We survey drains and air ducts, and build and repair our own field equipment. Our crews need a four-wheeled duct inspection crawler: a tethered, remote-driven machine that takes a camera and lights through large pipes. The pipe's size is known before each job. Where a line narrows, the same machine must go on, converted at the van with hand tools.

It enters by a manhole, may stand under water, and is sometimes dragged back by its tether. Two people carry it, and either may briefly hold it alone.

Our 120 m tether and console exist. The tether brings 110 V DC, earth, CAN and video to a keyed 7-way panel socket with an M20 x 1.5 stud. Its strain relief ends in a shackle with a 12 mm pin. The console's emergency stop cuts the supply. Crews locate machines from the street with 512 Hz receivers.

We need 30 a year. This is a middle-priced tool: repairs in our own depot matter more than the lowest cost. The maker is an equipment works with welding, printing, machining, sheet-metal and assembly shops, and regular suppliers of castings, mouldings, extrusions, coatings, gears and electronics.

| Need | Target |
|---|---|
| Pipes on wheels | 800 to 1,000 mm, camera within 20 mm of the pipe's axis |
| Pipes when converted | from 400 mm |
| Manhole opening | 600 mm round |
| Length, camera in any position | 800 mm at most |
| Mass | 40 kg at most |
| Steady pull | 150 N |
| Speed | 0.2 m/s |
| Supply | 110 V DC, 180 W continuous |
| Water | IP68, 10 m deep |
| Recovery pull | 2,500 N |
| View | turns without end, once round in 15 s; swings 120° to each side |
| Supply lost on a 20° slope | 50 mm/s creep at most |

---

**1. What the pipe and the tether ask for**

- 150 N of pull on 220 mm tyres is 75 N × 0.11 m = 8.3 N m a side.
- At 40 kg, a 20° slope pulls with 134 N, and one handle may carry 390 N.
- Ten metres of water is 1 bar on every wall.
- With tyres 400 mm apart, the pipe's axis lies about 338 mm above the tyres' underside in an 800 mm pipe, and 454 mm in a 1,000 mm one. The camera's height must change by more than 110 mm.

**2. One narrow tractor inside a wheeled carriage**

A fixed chassis that suits 1,000 mm pipes is 463 mm wide and can't enter a 400 mm one. I therefore make a tracked tractor about 240 mm wide, and bolt a housing with two wheels to each side.

Large wheels straight on the tractor's shafts would be simpler. Those shafts give 4.4 N m each at the rated load, so the pull would be only 2 × 4.4 / 0.11 = 80 N. The housings must gear down as well as carry the wheels.

A 7 mm top plate joins each housing to the tractor. With half of 40 kg on one side, its two M6 foot screws see 196 N × 128 / 8 mm = 3.1 kN together, well below their preload of about 6 kN each. Five screws free a plate; the housing then pulls off sideways. Until then the tractor hangs 159 mm above the floor and could drop on a hand, so a stand must carry it before the first screw is undone.

The stand comes with each machine: a trough 300 mm long, 180 wide and 173 high, folded from two pieces of 3 mm aluminium sheet and welded along its base. Two people set the machine on it, with the trough's front flush with the rails' front ends, so that a folded camera can't tip the tractor forward. Lips 28 mm wide bear under the rails, the hull sinks 4 mm between them and can't slide off, and the tyres clear the floor by 3 mm. With one housing off, the other's 9 kg hang 67 mm outside the trough and tip with 5.9 N m; the tractor's 16 kg hold against them with 14 N m. One person holds the housing while the other takes out its last screw.

**3. Two motors in a 92 mm room**

The motors are 108 mm long, so they can't lie end to end across the hull. They lie side by side along it, and bevel gears turn the drive outward.

- Ratio: 27 × 30/15 × 27/12 = 121.5. At 3,000 rpm the wheels run at 25 rpm, or 0.28 m/s.
- The tracks set the gearhead. They run at 3,000 / 54 = 55.6 rpm at the middle of the belt's thickness, a radius of 35 mm, which gives 0.204 m/s. A 32:1 gearhead would give only 0.17.
- Torque: 0.19 N m × 121.5 × 0.6 = 14 N m a side, against 8.3 needed. I rate it at 10, and a current limit holds the peak to 20.
- The chains come last, so bevels and coupling carry only 20 / 2.25 = 8.9 N m.
- At the peak a chain pulls 20 / 0.041 = 490 N, little for 06B, which breaks at 8.9 kN.

Each pinion has two 6901 bearings of its own, so the tooth force stays out of the gearmotor. Shims set the mesh. A bronze Oldham disc joins tractor and housing: it lets the housing plug on and forgives misalignment.

**4. Housings that keep oil in and water out**

A housing milled from solid starts as a 9.6 kg block (460 × 180 × 43 mm), most of it chips. I build it from two 5 mm laser-cut 6061 plates and a ring of 12 mm bars. A 2 mm cord in a 1.5 mm groove seals each plate. The bars' joints are bedded in sealant; screws draw the mitred ones shut. Four stays support the plates against pressure.

The front chain spans 281 mm and needs a take-up: a curved acetal shoe, lifted by a screw from below. The rear chain spans 114 mm and has none. Its slack is felt with a thin rod through an M5 plug hole.

**5. A hull with one long joint**

The hull is milled from one 6061 block, so its only long joint is the deck's, with a cord and ten M4 screws. Converter and main board hang under the deck, where they come out with it. The hull is filled to 0.5 bar, and a sensor on the board reads the pressure.

**6. Raising the camera from a low deck**

At its lowest, the camera barrel clears the deck by 32 mm. A column with 145 mm of travel would need many stages there. Four parallel links 195 mm long fold forward instead and keep the camera level. The pipe is known beforehand, so the lift is set by hand and needs no motor or seals.

- Height of the axis: 326 to 471 mm. A pin holds it every 10° from upright to 70° forward.
- The camera and lamps weigh 5.2 kg and turn the folded links with about 10 N m.
- Disc springs on eight greased pivots give at least 8 × 1,160 N × 0.10 × 14.8 mm = 13.7 N m, where 14.8 mm is the sum of the two rubbing faces' mean radii. The camera stays put when the pin is drawn.
- Raising it takes (13.7 + 10) / 0.195 = 120 N, and about 150 N with stiffer grease.

Links and brackets are zinc-plated S235, and the lamp bar is S355.

**7. A head that turns without end**

- Rotation: a 16 mm gearmotor and a 19:76 spur pair give 0.9 N m and 30°/s. Seal drag and a slightly unbalanced head should need about 0.3 N m. Two 6805 bearings carry the spindle, and an 18-way slip ring passes the leads.
- Pan: a second gearmotor and a 16:32 belt give 0.3 N m and 25°/s, against about 0.1 needed. The pod turns ±135° on two 6800 bearings.
- Greased clutches slip at 1.3 and 0.4 N m, so a blow on the head can't overload the small gearheads.

A cage of 5 mm stainless rod guards the pod. Two floodlights of 18 LEDs each stand beside the head.

**8. Stopping, finding and hauling out**

- When the supply drops, relays close each motor over 2.35 ohm, which brakes it without any supply.
- The 512 Hz sonde stands behind the hull, because metal round it would screen it.
- The towing eye is a 304 strap under the hull. Beside its 16 mm hole, 2,500 N gives 2,500 / (20 × 5) = 25 MPa, against a yield of about 210.

**9. Cables**

The camera cable leaves the nose and arcs up to a plug behind the barrel, with slack for the lift. Leads to the deck have loops, so it can stand 100 mm off for unplugging. The braking resistor's plug is drawn first.

**Making 30 sets a year**

- Side plates, brackets and links: laser-cut, then reamed or drilled in jigs. The brackets are also folded, and the plates' grooves milled. No press tools to pay off.
- Housing bars: sawn from flat bar, with sides and ends milled, because the seals bear there.
- Hull, deck, rails and pod: milled from 6061. The fork is turned first, then milled.
- Shafts, hubs, carriers, lamp shells: turned. Shafts are 303 stainless.
- Gear cover: sintered PA12, for its 1.2 mm walls and its well for the leads.
- Cage and guards: rod, bent, with a turned ring for the cage; cage and rear guard are also TIG-welded.
- Bought: wheels, chains, tracks, bearings, seals, gearmotors, bevel gears, slip ring, zoom module, converter, connectors.

**Assembly and service**

1. Press pinions and bearings into the motor bulkhead, add the motors, and lower it onto its dowels.
2. Fit the cartridges with cross shafts, shim the mesh, then add rails, idlers and tracks.
3. Fit gear cover, nose and sockets; plug up the deck and close it.
4. Build each housing on its inner plate, chains before the outer plate.
5. With the tractor on its stand, plug the housings on; fit top plates, handles and wheels.
6. Build the camera from the pod outward and set both clutches against a torque gauge.
7. Fit lift, camera and cables. Pressurise and immerse.

**Check against the brief**

- Pipes of 800 to 1,000 mm: met. The widest step between pin holes is 31 mm, so the camera is at most 16 mm off.
- Pipes from 400 mm: it fits with the camera folded. The lamps clear the wall by about 50 mm, the track wheels' rims by only about 2 mm. Running on tracks is to be tested: the wear strip carries only the upper run, and the lower run hangs free between wheel and idler.
- 600 mm opening: met end-on and folded, inside a 523 mm circle.
- Length: met, 688 mm folded and 559 mm with the camera up.
- Mass: estimated at 30 to 34 kg; to be weighed. The bought handles are to be proof-loaded.
- Pull on wheels: 182 N from the drives, met; at 30 kg, 150 N needs a friction of about 0.45 in these pipes, and grip on wet pipe is to be tested.
- Pull on tracks: missed on wet pipe. The tractor's 16 kg would need a friction of about 0.79 in a 400 mm pipe, which wet walls rarely give. Ballast must be sized and added, or the buyer asked whether less pull will do there.
- Speed: met by calculation, 0.28 m/s on wheels and 0.204 m/s on tracks.
- Supply: met by calculation, about 167 W at rated pull (2 × 24 V × 2.5 A for the drives and 30 W for the rest, with a tenth lost in the converter). Both drives at their peak draw about 300 W for a moment. Whether the console bears that is still to be asked; if not, the controller must hold the two drives to a lower joint limit.
- IP68 at 10 m: to be tested. The mitres rely on sealant.
- Recovery pull: the eye and its four M5 screws, at 625 N each against about 3.7 kN at yield, hold by calculation. A pull with one wheel jammed is to be tested.
- Tether: met. The hull's rear has the keyed 7-way M20 × 1.5 socket, and the shackle's 12 mm pin passes the eye's 16 mm hole.
- View: met, 12 s a turn and 135° to each side.
- Creep on 20°: met by calculation, 49 mm/s at 40 kg without friction, and about 30 with it. Those figures are for cold motors; hot ones brake less, so the creep is to be measured hot. It never stands quite still.
- Middle price: not costed; bought parts and shop hours must be added up before release.

Two other weaknesses remain. The rear chain can only be replaced when worn, and the lift's hand force depends on fresh grease.

The stand is a loose tool, so the model below leaves it out. Nobody should take a housing off without it.

design.py (build123d, millimetres) builds the pieces and their assembly, and ends with product, the parts list, where each made piece names the folder of its shop programs. Its other words: bodies: what moves as one, the first standing still; joins: how the copies of a body hold; joints: a tree, each at 0 in the pose drawn; stops: copies that meet at the end of a range; loops: pins that close a linkage; couples: gears, screws, belts and cables; rolls: how it runs on the floor; springs: their two ends; cables: drawn only; order: each copy with the way it comes from, and how far; show: about six seconds of the product at work; along: threaded on before the wire is fixed; yearly: how many are made in a year; spec: the ratings, loads, sizes and flows of such a product; drives: what moves each axis; tools: tool points with their payload. Part 1 of 5:

FILE: design.py
"""Four-wheeled duct inspection crawler: a tracked tractor in a big-wheel carriage, with a hand-set lift
a rotate-and-pan camera and two floodlights. It drives toward -y; +x is its left side."""
from math import acos, asin, atan2, cos, degrees, dist, pi, radians, sin, sqrt, tan
from typing import NamedTuple

from build123d import *


X, Y, Z = (1, 0, 0), (0, 1, 0), (0, 0, 1)
NX, NY, NZ = (-1, 0, 0), (0, -1, 0), (0, 0, -1)
BOTH = (-1, 1)
FOOT = (Align.CENTER, Align.CENTER, Align.MIN)
HANG = (Align.CENTER, Align.CENTER, Align.MAX)
COARSE = {2: 0.4, 2.5: 0.45, 3: 0.5, 4: 0.7, 5: 0.8, 6: 1, 8: 1.25}  # ISO 261
CLEAR = {2: 2.4, 2.5: 2.9, 3: 3.4, 4: 4.5, 5: 5.5, 6: 6.6, 8: 9}  # ISO 273, medium
SINK = 2.24  # ISO 10642 head, in diameters
POINT = 0.5 / tan(radians(70))  # length of a 140 deg drill point, in diameters
LEAD = 0.5  # lead-in chamfer
EDGE_BREAK = 0.3  # on the cut edges of plates, rails, deck and hull that a hand meets; it is milled and not drawn
PRESS, SLIP, RUN = 0.03, 0.04, 0.06  # on a shaft's diameter: pressed, pushed in, running
TIGHT, CLOSE_IN = 0.06, 0.03  # a bush of 20 or so is pressed this tight, and its bore closes in so much
SMALL_PRESS = 0.04  # on a shaft of 10 or so that carries torque
K5 = M7 = 0.01  # a bearing's grip on its shaft, and in its seat


class Holes(NamedTuple):
    """Like holes. kind: drill, tap, ream or flat (flat-bottomed); sink: a 90 deg mouth; counter: (across, deep)."""
    name: str
    at: list
    along: tuple
    d: float
    depth: float
    kind: str = "drill"
    through: bool = False
    sink: float = 0
    counter: tuple = ()
    fine: float = 0

    @property
    def pitch(self):
        return self.fine or COARSE[self.d]

    @property
    def core(self):
        return round(self.d - self.pitch, 2)

    @property
    def core_depth(self):
        return self.depth + 2 * self.pitch


class Thread(NamedTuple):
    """A thread on a turned piece, from its mouth or tip z0 to z1."""
    male: bool
    d: float
    pitch: float
    z0: float
    z1: float


class Keyseat(NamedTuple):
    """A DIN 6885 A keyseat on a shaft's +X side, with its middle at z."""
    shaft: float
    w: float
    length: float
    z: float


def polar(r, angle, z=0):
    return (r * cos(radians(angle)), r * sin(radians(angle)), z)


def clearance(name, at, along, screw, depth, sunk=False, counter=()):
    return Holes(name, at, along, CLEAR[screw], depth, through=True, sink=round(SINK * screw, 2) * sunk, counter=counter)


def handed(groups, hand):
    """The same holes on the mirrored piece."""
    return [h._replace(at=[(hand * x, y, z) for x, y, z in h.at], along=(hand * h.along[0], *h.along[1:])) for h in groups]


def level(points, z):
    return [(p[0], p[1], z) for p in points]


def groove(d, root, z, w):
    """Four points of a rising turned outline: a groove from z to z + w."""
    return [(d, z), (root, z), (root, z + w), (d, z + w)]


KEY_DEPTH = {5: (3, 2.3), 6: (3.5, 2.8)}  # DIN 6885: in the shaft, in the hub
KEY_PLAY = 0.06  # the hub's keyway is D10

# ---------------------------------------------------------------- carriage
TYRE_R, TYRE_X, TYRE_HALF = 110, 200, 31
LUGS, TREAD_DEPTH, TREAD_GAP = 42, 4.5, 4.4
SEAM_W, SEAM_H = 1.2, 0.5  # the mould's seam round the crown
AXLE_Y, AXLE_Z = 169.5, TYRE_R
DRIVE_Y, DRIVE_Z = 97, 198  # cross shafts and input shafts
INNER_X, PLATE_T, BAR_W, BAR_T = 120, 5, 33, 12
OUTER_X = INNER_X + PLATE_T + BAR_W  # inside face of the outer plate
FACE_X = OUTER_X + PLATE_T
MID_X = (INNER_X + FACE_X) / 2
CASE_Y, CASE_LOW, CASE_TOP, CASE_BEVEL = 230, 50, 230, 32
MITRE = 22.5
END_BAR_L = CASE_TOP - BAR_T - CASE_LOW - CASE_BEVEL
CORNER_BAR_L = CASE_BEVEL * sqrt(2)
BOTTOM_BAR_L = 2 * (CASE_Y - CASE_BEVEL)
# Each bar runs along its X with its outside at Y = 0: its place in the housing, and its screws along it.
BAR_PLACES = {
    "top": [Location((0, CASE_TOP), 180)],
    "bottom": [Location((0, CASE_LOW), 0)],
    "end": [Location((CASE_Y, CASE_TOP - BAR_T), 90), Pos(-CASE_Y, CASE_TOP - BAR_T, BAR_W) * Rot(0, 180, 0) * Rot(0, 0, 90)],
    "corner": [Location((e * (CASE_Y - CASE_BEVEL / 2), CASE_LOW + CASE_BEVEL / 2), e * 45) for e in BOTH]}
BAR_SCREWS = {"top": (-136, 0, 136), "bottom": (-182, 0, 182), "end": (-9, -124), "corner": (-12, 12)}
PLATE_SCREWS = [(round(p.X, 2), round(p.Y - AXLE_Z, 2)) for bar, places in BAR_PLACES.items() for place in places
                for p in ((place * Pos(u, BAR_T / 2)).position for u in BAR_SCREWS[bar])]
PLATE_OUTLINE = [(e * y, z - AXLE_Z) for e in BOTH for y, z in ((CASE_Y, CASE_TOP), (CASE_Y, CASE_LOW + CASE_BEVEL), (CASE_Y - CASE_BEVEL, CASE_LOW))[::-e]]
HANDLE_Y, HANDLE_PITCH, HANDLE_L, HANDLE_W, HANDLE_H, HANDLE_SEAT = 17.5, 117, 134, 26, 41, 8
HANDLE_SCREWS = [HANDLE_Y + e * HANDLE_PITCH / 2 for e in BOTH]
MIDDLE_SCREW_Y = 2
BAR_HOLES = {bar: [Holes("side plate screws", [(u, BAR_T / 2, z) for u in spots], way, 4, 8.5, "tap") for z, way in ((0, Z), (BAR_W, NZ))]
             for bar, spots in BAR_SCREWS.items()}
BAR_HOLES["top"] += [clearance("end bar screws", [(e * (CASE_Y - BAR_T / 2), 0, BAR_W / 2) for e in BOTH], Y, 4, BAR_T, sunk=True),
                     Holes("top plate screws", [(-y, 0, BAR_W / 2) for y in (*HANDLE_SCREWS, MIDDLE_SCREW_Y)], Y, 6, BAR_T, "tap", True)]
# One dowel through each end bar holds the two plates' bores in line; two stand in the top bar for the top plate
DOWEL_D, CASE_DOWEL_Z, CASE_DOWEL_IN, DOWEL_DEEP, PAD_DOWEL_Y, FOOT_DOWEL_Y = 5, 150, 5.5, 7.5, (-60, 50), (-55, 68)
BAR_HOLES["end"] += [Holes("top bar screw", [(0, BAR_T / 2, BAR_W / 2)], NX, 4, 9.5, "tap"),
                     Holes("plate dowel", [(CASE_DOWEL_Z + BAR_T - CASE_TOP, CASE_DOWEL_IN, BAR_W)], NZ, DOWEL_D, BAR_W, "ream", True)]
BAR_HOLES["top"] += [Holes("top plate dowels", [(-y, 0, BAR_W / 2) for y in PAD_DOWEL_Y], Y, DOWEL_D, DOWEL_DEEP, "ream", sink=DOWEL_D + 2 * LEAD)]
CHAIN_RELIEF = [(-DRIVE_Y + u, v) for u, v in ((28, BAR_T + 1), (8, 6), (-8, 6), (-22, BAR_T + 1))]  # in the top bar
RELIEF_R = 7
MITRE_BACK, MITRE_GRIP, MITRE_START = BAR_T / 2 * tan(radians(MITRE)), 3.5, 13
MITRE_SCREWS = [clearance("mitre screw", [tuple(Vector(e * (CORNER_BAR_L / 2 - MITRE_BACK), BAR_T / 2, BAR_W / 2) - polar(MITRE_START, 90 - 45 * e))], polar(1, 90 - 45 * e), 4, MITRE_START + 1,
                          counter=(8, MITRE_START - MITRE_GRIP)) for e in BOTH]
# Its tapped hole starts on a spot face in the mitre, square to the drill
SPOT_D, SPOT_SUNK = 6, 1.5  # across, and deep at its middle
MITRED_ENDS = [*(("bottom", e, BOTTOM_BAR_L / 2) for e in BOTH), ("end", -1, END_BAR_L)]
SPOT_FACES = {"bottom": [], "end": []}
for kind, e, tip in MITRED_ENDS:
    SPOT_FACES[kind] += [Holes("spot face for the mitre screw", [(e * (tip - MITRE_BACK + SPOT_SUNK), BAR_T / 2, BAR_W / 2)], (-e, 0, 0), SPOT_D, 2 * SPOT_SUNK, "flat")]
    BAR_HOLES[kind] += [Holes("mitre screw", [(e * (tip - MITRE_BACK - SPOT_SUNK), BAR_T / 2, BAR_W / 2)], (-e, 0, 0), 4, 9, "tap")]
# An endless cord in each plate seals it on the bars, inside the screws; along the top it swerves round the chain's relief and the corners
CORD, CORD_W, CORD_DEEP = 2, 2.6, 1.5
CASE_CORD_IN, CASE_CORD_OUT, CASE_CORD_R = 10.4, 4, 7
CASE_CORD_TOP = [(CASE_CORD_IN - CASE_Y, CASE_CORD_OUT), (-165, CASE_CORD_OUT), (-150, CASE_CORD_IN), (66, CASE_CORD_IN), (84, CASE_CORD_OUT), (110, CASE_CORD_OUT),
                 (124, CASE_CORD_IN), (150, CASE_CORD_IN), (165, CASE_CORD_OUT), (CASE_Y - CASE_CORD_IN, CASE_CORD_OUT)]  # as y and depth under the top
CASE_CORD_MITRE = CASE_BEVEL + CASE_CORD_IN * tan(radians(MITRE))
CASE_CORD = [(y, CASE_TOP - AXLE_Z - v) for y, v in CASE_CORD_TOP] + [(e * (CASE_Y - u), CASE_LOW - AXLE_Z + v) for e in BOTH[::-1]
                                                                      for u, v in ((CASE_CORD_IN, CASE_CORD_MITRE), (CASE_CORD_MITRE, CASE_CORD_IN))[::e]]
# Four stays stand in recesses between the plates. Under 1 bar a plate then bows 0.16 at most, and 0.12 at the axles
STAY_D, STAY_SUNK, SHOE_STAYS = 10, 2, [(-75, 99), (0, 134)]
STAYS = [*SHOE_STAYS, (-115, 135), (95, 118)]  # as y and z
STAY = [(0, 0), (STAY_D - 0.1, 0, LEAD), (STAY_D - 0.1, BAR_W + 2 * STAY_SUNK, LEAD), (0, BAR_W + 2 * STAY_SUNK)]
STAY_SEATS = Holes("stays", [(y, z - AXLE_Z, 0) for y, z in STAYS], Z, STAY_D, STAY_SUNK, "flat")

# Chain drive, ISO 606 06B. It gears down 12:27, so that bevels, coupling and input shaft carry 8.9 N m of the wheels' 20
PITCH, ROLLER, CHAIN_PIN, CHAIN_PLATE, CHAIN_IN, CHAIN_OUT = 9.525, 6.35, 3.3, 8.2, 5.72, 13.5
DRIVER, DRIVEN = 12, 27
PITCH_R = {teeth: PITCH / 2 / sin(pi / teeth) for teeth in (DRIVER, DRIVEN)}
TIP_R, SEAT_R, FLANK, TOOTH_W = {DRIVER: 20.2, DRIVEN: 42.8}, 3.3, 30, 5.3
SHAFT_D, SPROCKET_L, SPROCKET_BOSS, SPROCKET_HUB = 15, 10.9, 0.5, {DRIVER: 25, DRIVEN: 27}
SPROCKET_X = 142.3  # midway between the two chains, which pass each other with 2 to spare
CHAIN_OFFSET = SPROCKET_L - SPROCKET_BOSS - TOOTH_W / 2
LINKS = {-1: 79, 1: 44}  # front and rear chain, each with its connecting link; the front one has a cranked link too
SIDE_RELIEF, SIDE_RELIEF_H = 1, 4  # ISO 606: the teeth taper on both sides, and so lead the chain's plates in
TOOTH_RIM = {teeth: [(SHAFT_D, 0, 0.3), (18, 0), (18, SPROCKET_BOSS), (2 * (r - SIDE_RELIEF_H), SPROCKET_BOSS), (2 * r, SPROCKET_BOSS + SIDE_RELIEF), (2 * r, SPROCKET_BOSS + TOOTH_W - SIDE_RELIEF),
                     (2 * (r - SIDE_RELIEF_H), SPROCKET_BOSS + TOOTH_W), (SPROCKET_HUB[teeth], SPROCKET_BOSS + TOOTH_W)] for teeth, r in TIP_R.items()}
SPROCKET = [*TOOTH_RIM[DRIVER], (SPROCKET_HUB[DRIVER], SPROCKET_L, LEAD), (SHAFT_D, SPROCKET_L, LEAD)]
AXLE_SPROCKET_L = 2 * SPROCKET_L  # its hub takes the whole key; turned round, it serves the other chain
AXLE_SPROCKET = [*TOOTH_RIM[DRIVEN], (SPROCKET_HUB[DRIVEN], AXLE_SPROCKET_L - SPROCKET_BOSS), (18, AXLE_SPROCKET_L - SPROCKET_BOSS), (18, AXLE_SPROCKET_L), (SHAFT_D, AXLE_SPROCKET_L, 0.3)]
AXLE_SPROCKET_HOLES = [Holes("lightening holes", [polar(25, 30 + 60 * k, SPROCKET_BOSS) for k in range(6)], Z, 18, TOOTH_W, through=True)]
# The long chain's lower run rolls over the rib of a long curved shoe. Eight rollers share its load, 23 N and 42 MPa each at the drive's peak.
# Two stays guide the shoe in slots and take the side load, so that the screw, which lifts it from below, is only pushed.
SHOE_R, SHOE_CENTRE, SHOE_ARC, SHOE_T, SHOE_RIB, SHOE_CORNER = 200, (40, -43.3), (95, 132), 15, (5, 1.5), 4.5
SHOE_X, SHOE_Y, SHOE_Z, SHOE_SLACKEN, SHOE_SLOT = SPROCKET_X + CHAIN_OFFSET, -40, 92, 4, STAY_D + 0.2  # the screw's axis, and where it enters the shoe
SHOE_UNDER = [(-93, 81), (-63, 81), (-52, SHOE_Z), (-28, SHOE_Z), (-14, 116), (15, 116)]
SHOE_HOLES = [Holes("tension screw", [(SHOE_Y, SHOE_Z, 0)], Y, 8, 35, "tap")]
TENSION_D, TENSION_SHANK, TENSION_L, TENSION_AF, TENSION_HEAD, TENSION_SEAL = 10, BAR_T - 1, 71, 14, 5, -6.5
TENSION_SCREW = [(0, -TENSION_L), (8, -TENSION_L, 0.8), (8, -TENSION_SHANK - 2), (6.3, -TENSION_SHANK - 2), (6.3, -TENSION_SHANK), (TENSION_D - RUN, -TENSION_SHANK, LEAD),
                 *groove(TENSION_D - RUN, 7.6, TENSION_SEAL, 2.1), (TENSION_D - RUN, 0), (16.4, 0), (16.4, TENSION_HEAD, 1.1), (0, TENSION_HEAD)]
TENSION_THREADS = [Thread(True, 8, 1.25, -TENSION_L, -TENSION_SHANK - 2)]
TENSION_HOLES = {hand: Holes("tension screw", [(SHOE_Y, 0, BAR_W / 2 + hand * (SHOE_X - MID_X))], Y, TENSION_D, BAR_T, "ream", True, TENSION_D + 1.4) for hand in BOTH}
OIL_PLUGS = [(DRIVE_Y, 153), (0, 213)]  # a plug through which the short chain's slack is felt, and the filler, as y and z
LEVEL_PLUG, DRAIN_Y = (110, 90), 60  # the level plug is in the inner plate, clear of the wheels, and the drain in the bottom bar
BAR_HOLES["bottom"] += [Holes("drain", [(DRAIN_Y, 0, BAR_W / 2)], Y, 8, BAR_T, "tap", True)]

# Axles: z runs outward from the inner plate's face
STUB_D, CUP_D, BUSH_D, CARRIER_D = 12, 22, 20, 53
CUP_SEAT = SPROCKET_X - SPROCKET_L - 5 - INNER_X
COLLAR_Z = SPROCKET_X + SPROCKET_L - INNER_X
JOURNAL_X, HUB_X, HUB_L, WHEEL_SEAT = 160, 183, 40, 20
AXLE_END = HUB_X + HUB_L - 0.5 - INNER_X
AXLE_STUB = STUB_D - 0.2  # it carries the O-ring only, and never touches the cup
AXLE = [(0, -2), (AXLE_STUB, -2, 1), *groove(AXLE_STUB, 9.5, 2, 2.1), (AXLE_STUB, CUP_SEAT), (SHAFT_D + K5, CUP_SEAT, LEAD),
        (SHAFT_D + K5, COLLAR_Z), (30, COLLAR_Z, LEAD), (30, JOURNAL_X - INNER_X, LEAD), (25 + K5, JOURNAL_X - INNER_X), (25 + K5, HUB_X - INNER_X, LEAD),
        (WHEEL_SEAT - SLIP, HUB_X - INNER_X), (WHEEL_SEAT - SLIP, AXLE_END, LEAD), (0, AXLE_END)]
AXLE_KEYS = [Keyseat(SHAFT_D, 5, 20, SPROCKET_X - INNER_X), Keyseat(WHEEL_SEAT, 6, 28, HUB_X + HUB_L / 2 - INNER_X)]
AXLE_HOLES = [Holes("wheel bolt", [(0, 0, AXLE_END)], NZ, 8, 19, "tap")]
# The cup's seat is H7: the 6802 is pressed on its axle first, and its outer ring, which stands still, slides in with it
CUP = [(STUB_D, 0, LEAD), (CUP_D + TIGHT, 0, LEAD), (CUP_D + TIGHT, PLATE_T), (30, PLATE_T), (30, CUP_SEAT + 4.7, LEAD), (24, CUP_SEAT + 4.7, LEAD),
       (24, CUP_SEAT), (20, CUP_SEAT), (20, CUP_SEAT - 0.8), (STUB_D, CUP_SEAT - 0.8, LEAD)]
BUSH_FLANGE = 4.6
BUSH = [(SHAFT_D, 0, LEAD), (BUSH_D + TIGHT, 0, LEAD), (BUSH_D + TIGHT, PLATE_T), (26, PLATE_T), (26, PLATE_T + BUSH_FLANGE, LEAD), (SHAFT_D, PLATE_T + BUSH_FLANGE, LEAD)]
# Oldham coupling inside the track wheel: a tang on each shaft, and a floating disc with crossed slots. It passes torque only,
# 67 MPa on the flanks at the peak, and takes up a housing that is 0.5 out of line or 0.9 too close. Its room is packed with waterproof grease and sealed:
V_RING_SEAT, V_RING_FITTED, V_RING_ROOM, SEAL_FACE, SEAL_FACE_T = 32, 6, 46, (30, 48), 0.5
COUPLING_X, TANG_W, TANG_L, TANG_PLAY, DISC_D, DISC_L, DISC_FLOAT = 107, 7, 5.2, 0.06, 26, 11, 0.7
DISC_SLOT = TANG_L - DISC_FLOAT / 2
INPUT_TANG = COUPLING_X + DISC_L + 2 * DISC_FLOAT - INNER_X  # the root of the input shaft's tang
DISC = [(0, 0), (DISC_D, 0, LEAD), (DISC_D, DISC_L, LEAD), (0, DISC_L)]
INPUT_D = SHAFT_D - RUN - CLOSE_IN
INPUT_SHAFT = [(0, INPUT_TANG - TANG_L), (INPUT_D, INPUT_TANG - TANG_L, 1), *groove(INPUT_D, 12.5, 3, 2.1), (INPUT_D, PLATE_T + BUSH_FLANGE + 0.2),
               (20, PLATE_T + BUSH_FLANGE + 0.2), (20, SPROCKET_X - SPROCKET_L - INNER_X), (INPUT_D, SPROCKET_X - SPROCKET_L - INNER_X),
               *groove(INPUT_D, 12.5, OUTER_X - INNER_X, 2.1), (INPUT_D, FACE_X + 1 - INNER_X, 1.5), (0, FACE_X + 1 - INNER_X)]
INPUT_KEY = AXLE_KEYS[0]
# Seal carrier: z runs outward from the outer plate's inside face
END_FLOAT = 0.3  # of each axle; under 1 bar the two plates take 0.24 of it
CARRIER_FLANGE, CARRIER_L, CARRIER_SEAT, CARRIER_BOLT_R = 5, 23.5, JOURNAL_X + 12 + END_FLOAT - OUTER_X, 33.5
CARRIER = [(47 - M7, 0, 1), (CARRIER_D - SLIP, 0, LEAD), *groove(CARRIER_D - SLIP, 50.8, 1.6, 2.1), (CARRIER_D - SLIP, PLATE_T), (78, PLATE_T), (78, PLATE_T + CARRIER_FLANGE, LEAD), (56, PLATE_T + CARRIER_FLANGE),
           (56, CARRIER_L, 1), (35, CARRIER_L, LEAD), (35, CARRIER_SEAT + 2), (30, CARRIER_SEAT + 2), (30, CARRIER_SEAT + 0.5), (40, CARRIER_SEAT + 0.5), (40, CARRIER_SEAT), (47 - M7, CARRIER_SEAT)]
CARRIER_SCREWS = [polar(CARRIER_BOLT_R, 45 + 90 * k) for k in range(4)]
CARRIER_HOLES = [clearance("flange screws", level(CARRIER_SCREWS, PLATE_T + CARRIER_FLANGE), NZ, 5, CARRIER_FLANGE)]
# Side plates: X is the product's y, Y is up from the axles, the outside is at Z = PLATE_T
PLATE_SUNK = clearance("edge screws", level(PLATE_SCREWS, PLATE_T), NZ, 4, PLATE_T, sunk=True)
BUSH_SEAT = Holes("input shaft bush", [(DRIVE_Y, DRIVE_Z - AXLE_Z, PLATE_T)], NZ, BUSH_D, PLATE_T, "ream", True)
AXLE_SPOTS = [(e * AXLE_Y, 0, PLATE_T) for e in BOTH]
PLATE_DOWELS = Holes("dowels", [(e * (CASE_Y - CASE_DOWEL_IN), CASE_DOWEL_Z - AXLE_Z, PLATE_T) for e in BOTH], NZ, DOWEL_D, PLATE_T, "ream", True)
INNER_PLATE_HOLES = [PLATE_SUNK, BUSH_SEAT, PLATE_DOWELS, Holes("bearing cups", AXLE_SPOTS, NZ, CUP_D, PLATE_T, "ream", True),
                     Holes("level plug", [(LEVEL_PLUG[0], LEVEL_PLUG[1] - AXLE_Z, PLATE_T)], NZ, 5, PLATE_T, "tap", True)]
OUTER_PLATE_HOLES = [PLATE_SUNK, BUSH_SEAT, PLATE_DOWELS, Holes("seal carriers", AXLE_SPOTS, NZ, CARRIER_D, PLATE_T, "ream", True, CARRIER_D + 2 * LEAD),
                     Holes("carrier screws", [(u + p[0], p[1], PLATE_T) for u, _, _ in AXLE_SPOTS for p in CARRIER_SCREWS], NZ, 5, PLATE_T, "tap", True),
                     Holes("oil plugs", [(y, z - AXLE_Z, PLATE_T) for y, z in OIL_PLUGS], NZ, 5, PLATE_T, "tap", True)]
RIM_TUBE, RIM_BORE, RIM_R, BEAD_R, RIM_HALF = 36, 30, 59.5, 51, 25.5
# The hub is a light press in the rim's tube, and its knurl carries the torque. Once it is in, its bore is reamed to 20 H7 and its keyway sized with the broach
HUB_FLANGE, WASHER_T = 2, 3
HUB = [(WHEEL_SEAT, 0, LEAD), (RIM_TUBE, 0, LEAD), (RIM_TUBE, HUB_FLANGE), (RIM_BORE + PRESS, HUB_FLANGE), (RIM_BORE + PRESS, HUB_L, 1), (WHEEL_SEAT, HUB_L, LEAD)]
HUB_WASHER = [(8.5, 0), (38, 0), (38, WASHER_T, LEAD), (8.5, WASHER_T)]
VALVE_AT, VALVE_WAY = (44.5, 0, 8), (-0.75, 0, 0.66)

# Top plate: the origin lies on the housing's top, over its middle
TOP_T, PAD_H, TOP_Y, TOP_EDGE_X, FOOT_X = 7, 13, (-79, 100), 62, 94
PAD_Y, MIDDLE_PAD_D = ((-70, -33), (39, 84)), 14
TOP_H = TOP_T + PAD_H
FOOT_SCREW_X, FOOT_SCREW_Y = 80, (-72, 93)
TOP_HOLES = [clearance("handle screws", [(0, y, TOP_H) for y in HANDLE_SCREWS], NZ, 6, TOP_H),
             clearance("middle screw", [(0, MIDDLE_SCREW_Y, TOP_H)], NZ, 6, TOP_H, sunk=True),
             clearance("foot screws", [(FOOT_SCREW_X - MID_X, y, TOP_H) for y in FOOT_SCREW_Y], NZ, 6, TOP_H, counter=(11, 5))]
# Of each pair of dowels the rear one, next to the coupling, locates the plate in a reamed hole. The front one only clocks it, in a slot along the pair
TOP_SLOT_SPOTS, TOP_DOWEL_SPOTS = ([(0, pad, 0), (FOOT_SCREW_X - MID_X, foot, 0)] for pad, foot in zip(PAD_DOWEL_Y, FOOT_DOWEL_Y))
TOP_DOWELS = Holes("dowels", TOP_DOWEL_SPOTS, Z, DOWEL_D, DOWEL_DEEP, "ream", sink=DOWEL_D + 2 * LEAD)
DOWEL_SLOT = (7, DOWEL_D + SLIP)
SLEEVE_D = 10  # steel sleeves in the handle's feet take the screws' preload

# ---------------------------------------------------------------- tractor
# Hull, bulkhead
HULL_X, HULL_Y, HULL_LOW, HULL_TOP = 60, (-84, 128), 166 - DRIVE_Z, 244 - DRIVE_Z
ROOM_X, ROOM_Y, ROOM_R, FLOOR = 46, (-72, 118), 8.5, HULL_LOW + 10
FLOOR_POCKET, FLOOR_POCKET_Y = (80, 100, 4), -16  # under the motors, where no screw needs the floor's depth
CORD_OUT = 3.3
LID_SCREWS = [(e * 55.5, y) for e in BOTH for y in (-76, -28, 20, 68, 116)]
RAIL_SCREWS = [(y, z) for y in (-62, 58) for z in (-14, 14)]
CARTRIDGE_D, CARTRIDGE_FLANGE, CARTRIDGE_FLANGE_T = 40, 58, 8
CARTRIDGE_SCREWS = [polar(24.5, 45 + 90 * k) for k in range(4)]
MOTOR_X, MOTOR_D, MOTOR_L, MOTOR_PILOT, MOTOR_PCD, MOTOR_SHAFT = 21, 38, 108, 22, 31, 8
BULKHEAD_Y, BULKHEAD_T, BULKHEAD_TOP = 41, 34, 18
BULKHEAD_SCREWS, BULKHEAD_DOWELS, EARTH_Y = [(x, 26) for x in (-41, 0, 41)], [(e * 40, 9) for e in BOTH], 92
MOTOR_SCREWS = [polar(MOTOR_PCD / 2, 45 + 90 * k) for k in range(4)]
NOSE_Z, RESISTOR_SOCKET_Z, VALVE_SPOT, SOCKET_Z, SONDE_SPOT = 216, 185, (-32, 211), 198, (30, 222)
FRONT_WALL, REAR_WALL = ROOM_Y[0] - HULL_Y[0], HULL_Y[1] - ROOM_Y[1]
# The nose's greased O-ring enters its bore over a lead-in to ISO 3601-2, whose mouth is wider than the ring and whose edges are polished round
NOSE_SEAL_D, NOSE_SEAL_DEEP, SEAL_LEAD, SEAL_LEAD_ANGLE = 20.6, 4.5, 1.8, 20
NOSE_MOUTH_R = NOSE_SEAL_D / 2 + SEAL_LEAD * tan(radians(SEAL_LEAD_ANGLE))
# The towing eye is a strap under the hull: at that height the drives' peak pull can't lift the front wheels
EYE_W, EYE_T, EYE_Y, EYE_HOLE, EYE_SCREWS = 36, 5, (78, 148), 16, [(e * 11, y) for e in BOTH for y in (86, 118)]
EYE_HOLES = [clearance("hull screws", level(EYE_SCREWS, 0), Z, 5, EYE_T, sunk=True), Holes("shackle", [(0, EYE_Y[1], 0)], Z, EYE_HOLE, EYE_T, through=True)]
# A cover shuts both bevel pairs in with their grease. The tether's leads lie in its well, which is open only to the top
GUARD_WALL, GUARD_GAP, GUARD_TOP, WELL_X, WELL_Y = 1.2, 0.3, 22, 24.3, 87.2
GUARD_FOOT, GUARD_SCREWS = (12, 10, 2.5), [(e * 18, 102) for e in BOTH]
GUARD_HOLES = [clearance("floor screws", level(GUARD_SCREWS, FLOOR + GUARD_FOOT[2]), NZ, 3, GUARD_FOOT[2])]
HULL_HOLES = {
    "top": [Holes("deck screws", level(LID_SCREWS, HULL_TOP), NZ, 4, 9, "tap"),
            Holes("bulkhead screws", [(x, BULKHEAD_Y + y, FLOOR) for x, y in BULKHEAD_SCREWS], NZ, 5, 6.3, "tap"),
            Holes("bulkhead dowels", [(x, BULKHEAD_Y + y, FLOOR) for x, y in BULKHEAD_DOWELS], NZ, DOWEL_D, DOWEL_DEEP, "ream", sink=DOWEL_D + 2 * LEAD),
            Holes("gear cover screws", level(GUARD_SCREWS, FLOOR), NZ, 3, 6.5, "tap"),
            Holes("earth screw", [(0, EARTH_Y, FLOOR)], NZ, 4, 6.5, "tap")],
    "under": [Holes("towing eye screws", level(EYE_SCREWS, HULL_LOW), Z, 5, 6.5, "tap")],
    **{side: [Holes("cartridge seat", [(e * HULL_X, DRIVE_Y, 0)], (-e, 0, 0), CARTRIDGE_D, 23, "ream", sink=CARTRIDGE_D + 2),
              Holes("cartridge screws", [(e * HULL_X, DRIVE_Y + u, v) for u, v, _ in CARTRIDGE_SCREWS], (-e, 0, 0), 3, 9, "tap"),
              Holes("rail screws", [(e * HULL_X, y, z) for y, z in RAIL_SCREWS], (-e, 0, 0), 6, 9.5, "tap")] for side, e in (("right", -1), ("left", 1))},
    "front": [Holes("nose", [(0, HULL_Y[0], NOSE_Z - DRIVE_Z)], Y, 20, FRONT_WALL, "tap", True, counter=(NOSE_SEAL_D, NOSE_SEAL_DEEP), fine=1.5),
              Holes("resistor socket", [(0, HULL_Y[0], RESISTOR_SOCKET_Z - DRIVE_Z)], Y, 12, FRONT_WALL, "tap", True, fine=1.5),
              Holes("fill valve", [(VALVE_SPOT[0], HULL_Y[0], VALVE_SPOT[1] - DRIVE_Z)], Y, 8, FRONT_WALL, "tap", True)],
    "rear": [Holes("tether socket", [(0, HULL_Y[1], SOCKET_Z - DRIVE_Z)], NY, 20, REAR_WALL, "tap", True, fine=1.5),
             Holes("sonde", [(SONDE_SPOT[0], HULL_Y[1], SONDE_SPOT[1] - DRIVE_Z)], NY, 12, REAR_WALL, "tap", True, fine=1.5)]}
# Bevel pair; each gear has its apex at the origin and its hub toward +Z
BEVEL_M, BEVEL_PINION, BEVEL_WHEEL, BEVEL_FACE, BEVEL_PLAY = 1.25, 15, 30, 7, 0.14
PINION_SHOULDER, PINION_JOURNAL, PINION_BACK, PINION_PIN, WHEEL_BACK, WHEEL_PIN = DRIVE_Y - BULKHEAD_Y - BULKHEAD_T, 12, 49, 46, 23, 17
# Each pinion runs in two 6901 bearings of its own, which take the tooth force (600 N at the peak) and its thrust.
# The gearmotor's shaft has play in the pinion's bore, and drives it by a spring pin in an open slot (550 N an end at the peak)
PINION_SEAT, PINION_BEARING_W, PINION_SPACER_L, PINION_SLOT, PINION_BORE = 24, 6, 8, (3.3, 6), MOTOR_SHAFT + 0.2
PINION_SPACER = [(20, 0), (PINION_SEAT - 0.1, 0, 0.3), (PINION_SEAT - 0.1, PINION_SPACER_L, 0.3), (20, PINION_SPACER_L)]
PINION_SEAT_L = 2 * PINION_BEARING_W + PINION_SPACER_L
# The hull's sides and the bulkhead are faced in the set-ups that bore their seats. A shim behind each pinion and one under each cartridge's flange
# set the mesh: they are picked from 0.3 to 0.7 in steps of 0.05, for 0.1 of backlash and a contact in the middle of the flanks
SHIM_T, PINION_SHIM, CARTRIDGE_SHIM = 0.5, (PINION_JOURNAL + 0.2, 15.4), (CARTRIDGE_D + 0.3, CARTRIDGE_FLANGE)
CARTRIDGE_SHIM_HOLES = [clearance("hull screws", CARTRIDGE_SCREWS, Z, 3, SHIM_T)]
BULKHEAD_HALF = ROOM_X - 0.2
PINION_SPOTS = [(e * MOTOR_X, BULKHEAD_T, 0) for e in BOTH]
BULKHEAD_HOLES = [Holes("motor pilots", PINION_SPOTS, NY, MOTOR_PILOT, BULKHEAD_T, "ream", True),
                  Holes("bearing seats", PINION_SPOTS, NY, PINION_SEAT - M7, PINION_SEAT_L, "ream", sink=PINION_SEAT + 0.6),
                  clearance("motor screws", [(e * MOTOR_X + p[0], BULKHEAD_T, p[1]) for e in BOTH for p in MOTOR_SCREWS], NY, 3, BULKHEAD_T),
                  clearance("floor screws", level(BULKHEAD_SCREWS, BULKHEAD_TOP), NZ, 5, BULKHEAD_TOP - FLOOR),
                  Holes("dowel", level(BULKHEAD_DOWELS[:1], FLOOR), Z, DOWEL_D, DOWEL_DEEP, "ream", sink=DOWEL_D + 2 * LEAD)]
BULKHEAD_SLOT_SPOTS = level(BULKHEAD_DOWELS[1:], FLOOR)  # the second dowel clocks it in a slot
# Cartridge and cross shaft: z is the distance from the robot's middle
RAIL_X, RAIL_LOW, RAIL_TOP, RAIL_Y, RAIL_BEVEL = (72, 94), 170 - DRIVE_Z, CASE_TOP - DRIVE_Z, (-222, HULL_Y[1]), 10
BEARING_X, CARTRIDGE_END = (MOTOR_X + WHEEL_BACK, 72), 93
CARTRIDGE = [(32 - M7, BEARING_X[0], LEAD), (CARTRIDGE_D - SLIP, BEARING_X[0], 1), *groove(CARTRIDGE_D - SLIP, 37, 54, 2.7), (CARTRIDGE_D - SLIP, HULL_X + SHIM_T), (CARTRIDGE_FLANGE, HULL_X + SHIM_T),
             (CARTRIDGE_FLANGE, HULL_X + CARTRIDGE_FLANGE_T, 0.3), (CARTRIDGE_D - SLIP, HULL_X + CARTRIDGE_FLANGE_T), (CARTRIDGE_D - SLIP, CARTRIDGE_END, LEAD), (32 - M7, CARTRIDGE_END, 1),
             (32 - M7, BEARING_X[1]), (27, BEARING_X[1]), (27, BEARING_X[0] + 9), (32 - M7, BEARING_X[0] + 9)]
CARTRIDGE_HOLES = [clearance("hull screws", level(CARTRIDGE_SCREWS, HULL_X + CARTRIDGE_FLANGE_T), NZ, 3, CARTRIDGE_FLANGE_T - SHIM_T, sunk=True)]
PULLEY_X, PULLEY_W, PULLEY_R, TRACK_W, TRACK_T = 95, 22, 31, 18, 8
CROSS_SHAFT = [(0, MOTOR_X + 11), (SHAFT_D + K5, MOTOR_X + 11, LEAD), (SHAFT_D + K5, BEARING_X[1] + 9), (18, BEARING_X[1] + 9), (18, PULLEY_X, LEAD),
               (SHAFT_D - SLIP, PULLEY_X), (SHAFT_D - SLIP, COUPLING_X + TANG_L, 1), (0, COUPLING_X + TANG_L)]
CROSS_KEY = Keyseat(SHAFT_D, 5, 10, PULLEY_X + 5.5)  # it turns the track only; the wheels' torque goes by the tang
CROSS_HOLES = [Holes("bevel wheel pin", [(SHAFT_D / 2, 0, MOTOR_X + WHEEL_PIN)], NX, 4, SHAFT_D, "ream", True)]
PULLEY_RIM = [(2 * PULLEY_R + 4, 0, LEAD), *groove(2 * PULLEY_R + 4, 2 * PULLEY_R, 1.8, PULLEY_W - 3.6), (2 * PULLEY_R + 4, PULLEY_W, LEAD)]
TRACK_HUB_L = COUPLING_X - PULLEY_X - 0.5
COLLAR_D, COLLAR_BORE, COLLAR_L, COLLAR_SEAL, V_RING_Z = 26, 18.3, 5, (21.2, -3.5, 2.7), INNER_X - V_RING_FITTED - PULLEY_X  # the O-ring's groove is deeper than the keyway
TRACK_WHEEL = [(SHAFT_D, 0, 0.3), (COLLAR_BORE, 0), *groove(COLLAR_BORE, *COLLAR_SEAL)[::-1], (COLLAR_BORE, -COLLAR_L, LEAD), (COLLAR_D, -COLLAR_L, LEAD), (COLLAR_D, 0), *PULLEY_RIM,
               (V_RING_SEAT, PULLEY_W), (V_RING_SEAT, PULLEY_W + 2, LEAD), (DISC_D + 2, PULLEY_W + 2, LEAD), (DISC_D + 2, TRACK_HUB_L), (SHAFT_D, TRACK_HUB_L, LEAD)]
TRACK_WHEEL_HOLES = [Holes("set screw", [(-PULLEY_R, 0, CROSS_KEY.z - PULLEY_X)], X, 5, PULLEY_R - SHAFT_D / 2 + 1, "tap", True, counter=(6, 12))]
IDLER_Y, IDLER_SEAT, SLOT_W, SLOT_DEEP, SLOT_END = -191, 6, 16, 18, -182
IDLER = [(26, 0, LEAD), *PULLEY_RIM, (32 - M7, PULLEY_W, LEAD), (32 - M7, IDLER_SEAT), (26, IDLER_SEAT)]
STUB_Z = PULLEY_X + IDLER_SEAT - RAIL_X[1] + SLOT_DEEP  # the bearing's shoulder
IDLER_STUB = [(0, 0), (SLOT_W - 0.1, 0, LEAD), (SLOT_W - 0.1, STUB_Z, 0.3), (12 + K5, STUB_Z), (12 + K5, STUB_Z + 9.8, LEAD), (0, STUB_Z + 9.8)]
TENSION_X = 85
STUB_HOLES = [Holes("bearing screw", [(0, 0, STUB_Z + 9.8)], NZ, 6, 10.5, "tap"),
              Holes("tension screw", [(SLOT_W / 2, 0, TENSION_X - RAIL_X[1] + SLOT_DEEP)], NX, 8, SLOT_W, "tap", True)]
STRIP_Y, STRIP_W, STRIP_H, STRIP_SCREWS = (-152, 58), 20, 10, (-135, -30, 40)
STRIP_Z = PULLEY_R - 0.2 - STRIP_H / 2
STRIP_HOLES = [clearance("rail screws", [(STRIP_W, y, 0) for y in STRIP_SCREWS], NX, 4, STRIP_W)]
END_PLATE_T, END_SCREW_Z = 4, 21
RAIL_SECTION = [(RAIL_X[0], RAIL_LOW + RAIL_BEVEL), (RAIL_X[0] + RAIL_BEVEL, RAIL_LOW), (RAIL_X[1], RAIL_LOW), (RAIL_X[1], RAIL_TOP), (RAIL_X[0], RAIL_TOP)]
SPACER_Y = (-105, 67)
RAIL_POCKETS, RAIL_POCKET = (-121, -2), (94, 36)
RAIL_HOLES = {
    "side": [Holes("cartridge", [(RAIL_X[1], DRIVE_Y, 0)], NX, CARTRIDGE_D, RAIL_X[1] - RAIL_X[0], "ream", True),
             clearance("hull screws", [(RAIL_X[1], y, z) for y, z in RAIL_SCREWS], NX, 6, RAIL_X[1] - RAIL_X[0], counter=(11, 7)),
             Holes("wear strip screws", [(RAIL_X[1], y, STRIP_Z) for y in STRIP_SCREWS], NX, 4, 11.5, "tap")],
    "top": [Holes("top plate screws", [(FOOT_SCREW_X, y, RAIL_TOP)], NZ, 6, depth, "tap", into_bore) for y, depth, into_bore in zip(FOOT_SCREW_Y, (11.5, 14), (False, True))]
           + [Holes("top plate dowels", [(FOOT_SCREW_X, y, RAIL_TOP) for y in FOOT_DOWEL_Y], NZ, DOWEL_D, DOWEL_DEEP, "ream", sink=DOWEL_D + 2 * LEAD)],
    "end": [Holes("end plate screw", [(TENSION_X, RAIL_Y[0], END_SCREW_Z)], Y, 6, 14, "tap")]}
END_PLATE_HOLES = [clearance("tension screw", [(TENSION_X, 0, END_PLATE_T)], NZ, 8, END_PLATE_T), clearance("rail screw", [(TENSION_X, END_SCREW_Z, END_PLATE_T)], NZ, 6, END_PLATE_T)]
SPACER_T = RAIL_X[0] - HULL_X
RAIL_SPACER_HOLES = [clearance("hull screws", [(y, z, SPACER_T) for y, z in RAIL_SCREWS], NZ, 6, SPACER_T)]

# Deck: the origin lies on the hull's top
DECK_Z, DECK_T, DECK_PLUG, DECK_FRONT, DECK_CLIP = DRIVE_Z + HULL_TOP, 6, 8, -163, 6
DECK_OUTLINE = [(e * x, y) for e in BOTH for x, y in ((HULL_X, HULL_Y[1]), (HULL_X, DECK_FRONT + DECK_CLIP), (HULL_X - DECK_CLIP, DECK_FRONT))[::-e]]
BRACKET_SCREWS = [(e * 22, y) for e in BOTH for y in (-34, 36)]
BOARD_SIZE, BOARD_Y, BOARD_GAP, BOARD_T = (84, 116), -9, 4, 1.6
BOARD_SCREWS = [(e * 37, f * 52) for e in BOTH for f in BOTH]
GAP_PAD, GAP_PAD_Y = (62, 13), -47  # on the board's back: it leads the heat of the stop brakes' resistors into the deck, 12 W a side if the dead robot is towed
# Mouths of the main board's side-entry plugs, in the product's x and y
PLUG_ROWS = {"front": -51, "rear": 36}
MAIN_PLUGS = {"right motor": (-25, "front"), "resistor": (-10, "front"), "camera": (5, "front"), "left motor": (25, "front"),
              "right lamp": (-27, "rear"), "supply": (-10, "rear"), "tether": (9, "rear"), "sonde": (19.5, "rear"), "left lamp": (28, "rear")}
PEG_D, PEG_SET_BACK, PEGS = 3, 4.6, {"right motor": (-2.36, 2.36), "left motor": (-2.36, 2.36), "camera": (0,), "supply": (0,)}  # Micro-Fit 3.0
PEG_SPOTS = [(u - x, PLUG_ROWS[row] - BOARD_Y + PEG_SET_BACK * (1 if row == "front" else -1)) for name, (x, row) in MAIN_PLUGS.items() for u in PEGS.get(name, ())]
BRICK_SIZE, BRICK_Y = (37, 58, 13), 81  # quarter brick
BRICK_SOCKET, BRICK_SOCKET_AT = (10, 8, 4), (2, 91)  # for the tether's keyed plug
BRICK_SCREWS = [(e * 13.1, f * 23.6) for e in BOTH for f in BOTH]
LAMP_GLANDS, RESISTOR_GLAND = [(e * 34, 78) for e in BOTH], (-26, -128)
COVER_Y, COVER_HALF, COVER_H, COVER_SKIRT = (DECK_FRONT, -80), 44, 25, 5
COVER_SCREWS, COVER_POCKET, COVER_POCKET_Y = [(0, -152), (25, -91)], (66, 46, 13), -121
RESISTOR_SIZE, RESISTOR_X, RESISTOR_EAR = (36, 40, 11), 4, (6.5, 2)  # the braking resistor under the cover
RESISTOR_SCREWS = [(0, e * (RESISTOR_SIZE[1] - RESISTOR_EAR[0]) / 2) for e in BOTH]
RESISTOR_PLUG_L = 42  # the resistor's cable ends in a plug on the hull's front, which is drawn before the deck is lifted
LOOP_X, LOOP_Y, LOOP_NOSE, LOOP_CORNER, ROD, FLAT_L = 52, -128, -190, 10, 5, 14
LOOP_SCREW_Y = LOOP_Y - FLAT_L / 2
EDGE_SCREW_Y = -105  # three screws in the edges of the deck's overhang keep the threads for accessories clean
DECK_HOLES = {
    "top": [clearance("hull screws", level(LID_SCREWS, DECK_T), NZ, 4, DECK_T),
            Holes("lift bracket screws", level(BRACKET_SCREWS, DECK_T), NZ, 6, 9.5, "tap"),
            Holes("lamp glands", level(LAMP_GLANDS, DECK_T), NZ, 12, DECK_T + DECK_PLUG, "tap", True, fine=1.5),
            Holes("resistor gland", level([RESISTOR_GLAND], DECK_T), NZ, 12, DECK_T, "tap", True, fine=1.5),
            Holes("resistor screws", [(x + RESISTOR_X, y + COVER_POCKET_Y, DECK_T) for x, y in RESISTOR_SCREWS], NZ, 3, DECK_T, "tap", True),
            Holes("cover and loop screws", [(*COVER_SCREWS[0], DECK_T), *((e * LOOP_X, LOOP_SCREW_Y, DECK_T) for e in BOTH)], NZ, 4, DECK_T, "tap", True),
            clearance("rear cover screw", [(*COVER_SCREWS[1], DECK_T)], NZ, 4, DECK_T)],
    "under": [Holes("board and converter screws", [(x, y + BOARD_Y, -DECK_PLUG) for x, y in BOARD_SCREWS] + [(x, y + BRICK_Y, -DECK_PLUG) for x, y in BRICK_SCREWS], Z, 3, 8, "tap")],
    "edges": [Holes("front edge screw", [(0, DECK_FRONT, DECK_T / 2)], Y, 3, 6, "tap"),
              *(Holes("side edge screw", [(e * HULL_X, EDGE_SCREW_Y, DECK_T / 2)], (-e, 0, 0), 3, 6, "tap") for e in BOTH)]}
COVER_SECTION = [(e * x, z) for e in BOTH for x, z in ((COVER_HALF - COVER_H + COVER_SKIRT, COVER_H), (COVER_HALF, COVER_SKIRT), (COVER_HALF, 0))[::-e]]
COVER_HOLES = [clearance("front screw", [(*COVER_SCREWS[0], COVER_H)], NZ, 4, COVER_H, sunk=True), Holes("rear screw", [(*COVER_SCREWS[1], 0)], Z, 4, 8, "tap")]
# Nose: z runs forward from the hull's front
NOSE_D, NECK_L, NOSE_L, NOSE_CAP_T = 67, 84, 139, 3
NOSE_STUD, NOSE_LAND = 11.5, NOSE_SEAL_D - 0.2  # the land keeps the O-ring behind the hull's lead-in
NOSE = [(11, -NOSE_STUD, LEAD), (20, -NOSE_STUD, 1.2), (20, -NOSE_SEAL_DEEP), (17.6, -NOSE_SEAL_DEEP), (17.6, -SEAL_LEAD), (NOSE_LAND, -SEAL_LEAD), (NOSE_LAND, 0),
        (30, 0, LEAD), (30, NECK_L), (NOSE_D, NECK_L, 2), (NOSE_D, NOSE_L),
        (60.2, NOSE_L, 0.3), (60.2, NOSE_L - 3), (60, NOSE_L - 3), (60, NOSE_L - 11), (60.5, NOSE_L - 11), (60.5, NOSE_L - 14), (56, NOSE_L - 14), (56, NECK_L + 8), (11, NECK_L + 8)]
NOSE_THREADS = [Thread(True, 20, 1.5, -NOSE_STUD, -NOSE_SEAL_DEEP), Thread(False, 60, 1.5, NOSE_L - 3, NOSE_L - 11)]
NOSE_CAP = [(32, -10), (60, -10, 1.2), (60, -3), (57.8, -3), (57.8, 0), (NOSE_D, 0), (NOSE_D, NOSE_CAP_T, LEAD), (32, NOSE_CAP_T)]
NOSE_CAP_THREADS = [Thread(True, 60, 1.5, -10, -3), Thread(False, 32, 1.5, NOSE_CAP_T, -10)]

# ---------------------------------------------------------------- lift
PIVOT_Y, PIVOT_Z, LINK_L, LINK_W, LINK_T, LEAN, FOLD = (-38, 42), 276, 195, 20, 6, 10, 75
BRACKET_X, BRACKET_T, BRACKET_R, BRACKET_Y, BRACKET_H, BRACKET_CORNER, BRACKET_TOE = 45, 4, 4, (-49, 53), 80, 6, 10
BRACKET_Z = DECK_Z + DECK_T
INDEX_R, INDEX_ANGLES, INDEX_D = 45, range(0, 71, 10), 5.2
BRACKET_FLOOR_HOLES = clearance("deck screws", level(BRACKET_SCREWS[:2], BRACKET_T), NZ, 6, BRACKET_T)

BRACKET_HOLES = [Holes("pivots", [(-BRACKET_X, y, PIVOT_Z - BRACKET_Z) for y in PIVOT_Y], X, 6.1, BRACKET_T, through=True),
                 Holes("index holes", [(-BRACKET_X, PIVOT_Y[1] - INDEX_R * sin(radians(a)), PIVOT_Z - BRACKET_Z + INDEX_R * cos(radians(a))) for a in INDEX_ANGLES], X, INDEX_D, BRACKET_T, through=True)]
PIVOT_D, PIVOT_BUSH_D, PIVOT_FLANGE, PIVOT_THREAD, PIVOT_AF, PIVOT_HEAD = 8, 11, 1, 14, 13, 5
# Under each bolt's head two disc springs press the link with 1160 N between the bush's flange and a bronze washer, which a square on the bolt keeps from turning.
# Both faces and the bore run in waterproof grease (friction 0.1 to 0.14): the camera stays where it is left when the plunger is drawn, and one hand moves it
FRICTION_D, FRICTION_T, PIVOT_FLANGE_D = 20, 2, 18
# Under each washer the link is spot-faced to its thickness within 0.03, from its inner face, which sets the springs. The bush ends below that face
LINK_SEAT, PIVOT_BUSH_SUNK = 5.5, 0.3
PIVOT_SPRINGS = (10.2, 20, 1.1, 2.55)  # bore, diameter, thickness and the pair's height; it is 3.1 high when free
SQUARE_AF, SQUARE_D, SQUARE_PLAY, SQUARE_R = 8.2, 10 - RUN, 0.15, 1.5
SHOULDER_L = PIVOT_FLANGE + LINK_SEAT + FRICTION_T + PIVOT_SPRINGS[3]
SQUARE_Z = (PIVOT_FLANGE + LINK_SEAT + 0.3, SHOULDER_L - 0.3)
LINK_HOLES = [Holes("bush seats", [(0, 0, LINK_T), (LINK_L, 0, LINK_T)], NZ, PIVOT_BUSH_D, LINK_T, "ream", True)]
INDEX_LINK_HOLES = [*LINK_HOLES, Holes("plunger", [(INDEX_R, 0, LINK_T)], NZ, 12, LINK_T, "tap", True, fine=1)]
LINK_SPOTS = Holes("spot faces for the friction washers", LINK_HOLES[0].at, NZ, FRICTION_D + 1, LINK_T - LINK_SEAT, "flat")
PIVOT_BUSH_L = PIVOT_FLANGE + LINK_SEAT - PIVOT_BUSH_SUNK
PIVOT_BUSH = [(PIVOT_D, 0, 0.3), (PIVOT_FLANGE_D, 0), (PIVOT_FLANGE_D, PIVOT_FLANGE), (PIVOT_BUSH_D + PRESS, PIVOT_FLANGE), (PIVOT_BUSH_D + PRESS, PIVOT_BUSH_L, 0.3), (PIVOT_D, PIVOT_BUSH_L, 0.3)]
PIVOT_BOLT = [(0, -PIVOT_THREAD), (6, -PIVOT_THREAD, 0.7), (6, -2), (4.6, -2), (4.6, 0), (PIVOT_D - RUN, 0), (PIVOT_D - RUN, SQUARE_Z[0]), (SQUARE_D, SQUARE_Z[0], 0.3), (SQUARE_D, SHOULDER_L),
              (15.2, SHOULDER_L), (15.2, SHOULDER_L + PIVOT_HEAD, 1.1), (0, SHOULDER_L + PIVOT_HEAD)]
PIVOT_THREADS = [Thread(True, 6, 1, -PIVOT_THREAD, -2)]
# Index plunger: z runs outward from the link's inner face
PLUNGER_L, PLUNGER_STROKE, PIN_COLLAR, SPRING_END, KNOB_D, KNOB_L = 21, 5.5, (0.5, 2.5), 18, 28, 10
PLUNGER_BODY = [(8, 0), (12, 0, 0.7), (12, LINK_T - 1.6), (10.6, LINK_T - 1.6), (10.6, LINK_T), (16, LINK_T), (16, PLUNGER_L, 1), (5, PLUNGER_L), (5, SPRING_END),
                (7, SPRING_END), (7, PIN_COLLAR[1] + PLUNGER_STROKE), (8, PIN_COLLAR[1] + PLUNGER_STROKE)]
PLUNGER_THREADS = [Thread(True, 12, 1, 0, LINK_T - 1.6)]
PIN_PLAY = 0.15  # the pin is hardened and not ground
PLUNGER_PIN = [(0, -5), (5, -5, 0.8), (5, PIN_COLLAR[0]), (8 - PIN_PLAY, PIN_COLLAR[0]), (8 - PIN_PLAY, PIN_COLLAR[1]), (5 - PIN_PLAY, PIN_COLLAR[1]), (5 - PIN_PLAY, PLUNGER_L),
               (3, PLUNGER_L), (3, PLUNGER_L + 1.2), (4, PLUNGER_L + 1.2), (4, PLUNGER_L + 7, LEAD), (0, PLUNGER_L + 7)]
PIN_THREADS = [Thread(True, 4, 0.7, PLUNGER_L + 7, PLUNGER_L + 1.2)]
SPRING_WIRE, SPRING_D, SPRING_FREE, SPRING_COILS = 0.6, 6.6, 22, 9
KNOB = [(0, 0), (KNOB_D, 0, 1), (KNOB_D, KNOB_L, 1), (14, KNOB_L), (12, KNOB_L - 1), (0, KNOB_L - 1)]
KNOB_HOLES = [Holes("plunger pin", [(0, 0, 0)], Z, 4, KNOB_L - 1, "tap", True)]

# ---------------------------------------------------------------- camera
# Barrel, caps, spindle and cage: Z runs forward from the rear top pivot, Y is up, X is the product's x
CAMERA_Y, CAMERA_Z = PIVOT_Y[1] - LINK_L * sin(radians(LEAN)), PIVOT_Z + LINK_L * cos(radians(LEAN))
SPAN = PIVOT_Y[1] - PIVOT_Y[0]
BARREL_D, BARREL_BORE, BARREL_Z, WASHER_M6 = 88, 80, (-10, 94), 1.6
# Both mouths are bored wider past the cross holes, so that the O-rings pass those untouched, and meet the bore on a chamfer
BARREL_MOUTH, MOUTH_Z = 82, (4.5, SPAN - 4.5)
SPIGOT, PILOT = BARREL_BORE - SLIP, BARREL_MOUTH - SLIP
BARREL = [(BARREL_MOUTH, BARREL_Z[0], LEAD), (BARREL_D, BARREL_Z[0]), (BARREL_D, BARREL_Z[1]), (BARREL_MOUTH, BARREL_Z[1], LEAD),
          (BARREL_MOUTH, MOUTH_Z[1]), (BARREL_BORE, MOUTH_Z[1] - 2.5), (BARREL_BORE, MOUTH_Z[0] + 2.5), (BARREL_MOUTH, MOUTH_Z[0])]
BARREL_WALL = (BARREL_D - BARREL_MOUTH) / 2
BARREL_HOLES = [*(clearance("pivot bolts", [(e * BARREL_D / 2, 0, z) for z in (0, SPAN)], (-e, 0, 0), 6, BARREL_WALL + 1, counter=(PIVOT_FLANGE_D + 0.4, BARREL_D / 2 - BRACKET_X + WASHER_M6)) for e in BOTH),
                *(clearance("cap screw", [(0, e * BARREL_D / 2, z)], (0, -e, 0), 4, BARREL_WALL + 1) for e, z in ((1, 0), (-1, SPAN)))]
CAP_BACK, CAP_FLOOR, CAP_FRONT = -13, -3, 16
REAR_CAP = [(20, CAP_BACK), (BARREL_D, CAP_BACK, 1.5), (BARREL_D, BARREL_Z[0]), (PILOT, BARREL_Z[0]), (PILOT, MOUTH_Z[0], LEAD), (SPIGOT, MOUTH_Z[0]), *groove(SPIGOT, 77, 9, 2.7), (SPIGOT, CAP_FRONT, 1),
            (46, CAP_FRONT, LEAD), (46, CAP_FLOOR), (20, CAP_FLOOR)]
REAR_CAP_THREADS = [Thread(False, 20, 1.5, CAP_FLOOR, CAP_BACK)]
HOOP_R, HOOP_DROP, HOOP_SIDE, HOOP_BEND, HOOP_TURN, HOOP_LEG, HOOP_GAP = 42, 11, 25, 10, 135, 24, 25  # rear guard


def cap_holes(z, up):
    return [*(Holes("pivot bolt", [(e * BARREL_MOUTH / 2, 0, z)], (-e, 0, 0), 6, 11.5, "tap") for e in BOTH), Holes("barrel screw", [(0, up * BARREL_MOUTH / 2, z)], (0, -up, 0), 4, 7, "tap")]


POST_D, POST_L = 6, HOOP_GAP + ROD  # steadies the guard's bow
POST_Y = HOOP_R - HOOP_DROP - (ROD + POST_D) / 2
GUARD_POST = [(3.4, 0), (POST_D, 0, 0.3), (POST_D, POST_L, 0.3), (3.4, POST_L)]
PLUG_TURN, PLUG_ELBOW, PLUG_OUTLET = 138, 62, 15
HOOP_FOOT = Vector(HOOP_R - HOOP_BEND, -HOOP_SIDE - HOOP_DROP) + polar(HOOP_BEND, -HOOP_TURN) + polar(HOOP_LEG - FLAT_L / 2, HOOP_TURN)
REAR_CAP_HOLES = [*cap_holes(0, 1), Holes("guard screws", [(e * HOOP_FOOT.X, HOOP_FOOT.Y, CAP_BACK) for e in BOTH], Z, 3, 9.5, "tap"),
                  Holes("guard post screw", [(0, POST_Y, CAP_BACK)], Z, 3, 6.5, "tap")]
HEAD_BACK, FLANGE_D, FLANGE_T, HEAD_FRONT, SPINDLE_SEATS = 64, 102, 8, 120, (64, 104)
FLANGE_Z = BARREL_Z[1] + FLANGE_T
BEARING_HOUSING = [(37 - M7, HEAD_BACK, LEAD), (SPIGOT, HEAD_BACK, 1), *groove(SPIGOT, 77, 68, 2.7), (SPIGOT, MOUTH_Z[1]), (PILOT, MOUTH_Z[1], LEAD), (PILOT, BARREL_Z[1]), (FLANGE_D, BARREL_Z[1], LEAD), (FLANGE_D, FLANGE_Z, 1.5),
                   (BARREL_D - 0.1, FLANGE_Z), (BARREL_D - 0.1, HEAD_FRONT, LEAD), (40, HEAD_FRONT, LEAD), (40, HEAD_FRONT - 7.5), (37 - M7, HEAD_FRONT - 7.5, 0.3), (37 - M7, SPINDLE_SEATS[1]),
                   (33, SPINDLE_SEATS[1]), (33, HEAD_BACK + 7), (37 - M7, HEAD_BACK + 7)]
# Rotation drive
SPUR_M, SPUR_PINION, SPUR_GEAR, SPUR_PLAY = 0.6, 19, 76, 0.05
SPUR_CENTRES = SPUR_M * (SPUR_PINION + SPUR_GEAR) / 2
SMALL_MOTOR_D, SMALL_MOTOR_L, SMALL_MOTOR_SCREWS = 16, 46, [(e * 5.5, 0) for e in BOTH]
MOTOR_SEAT = SMALL_MOTOR_D + 0.1  # the pocket pilots the gearhead, and so sets the gears' centre distance
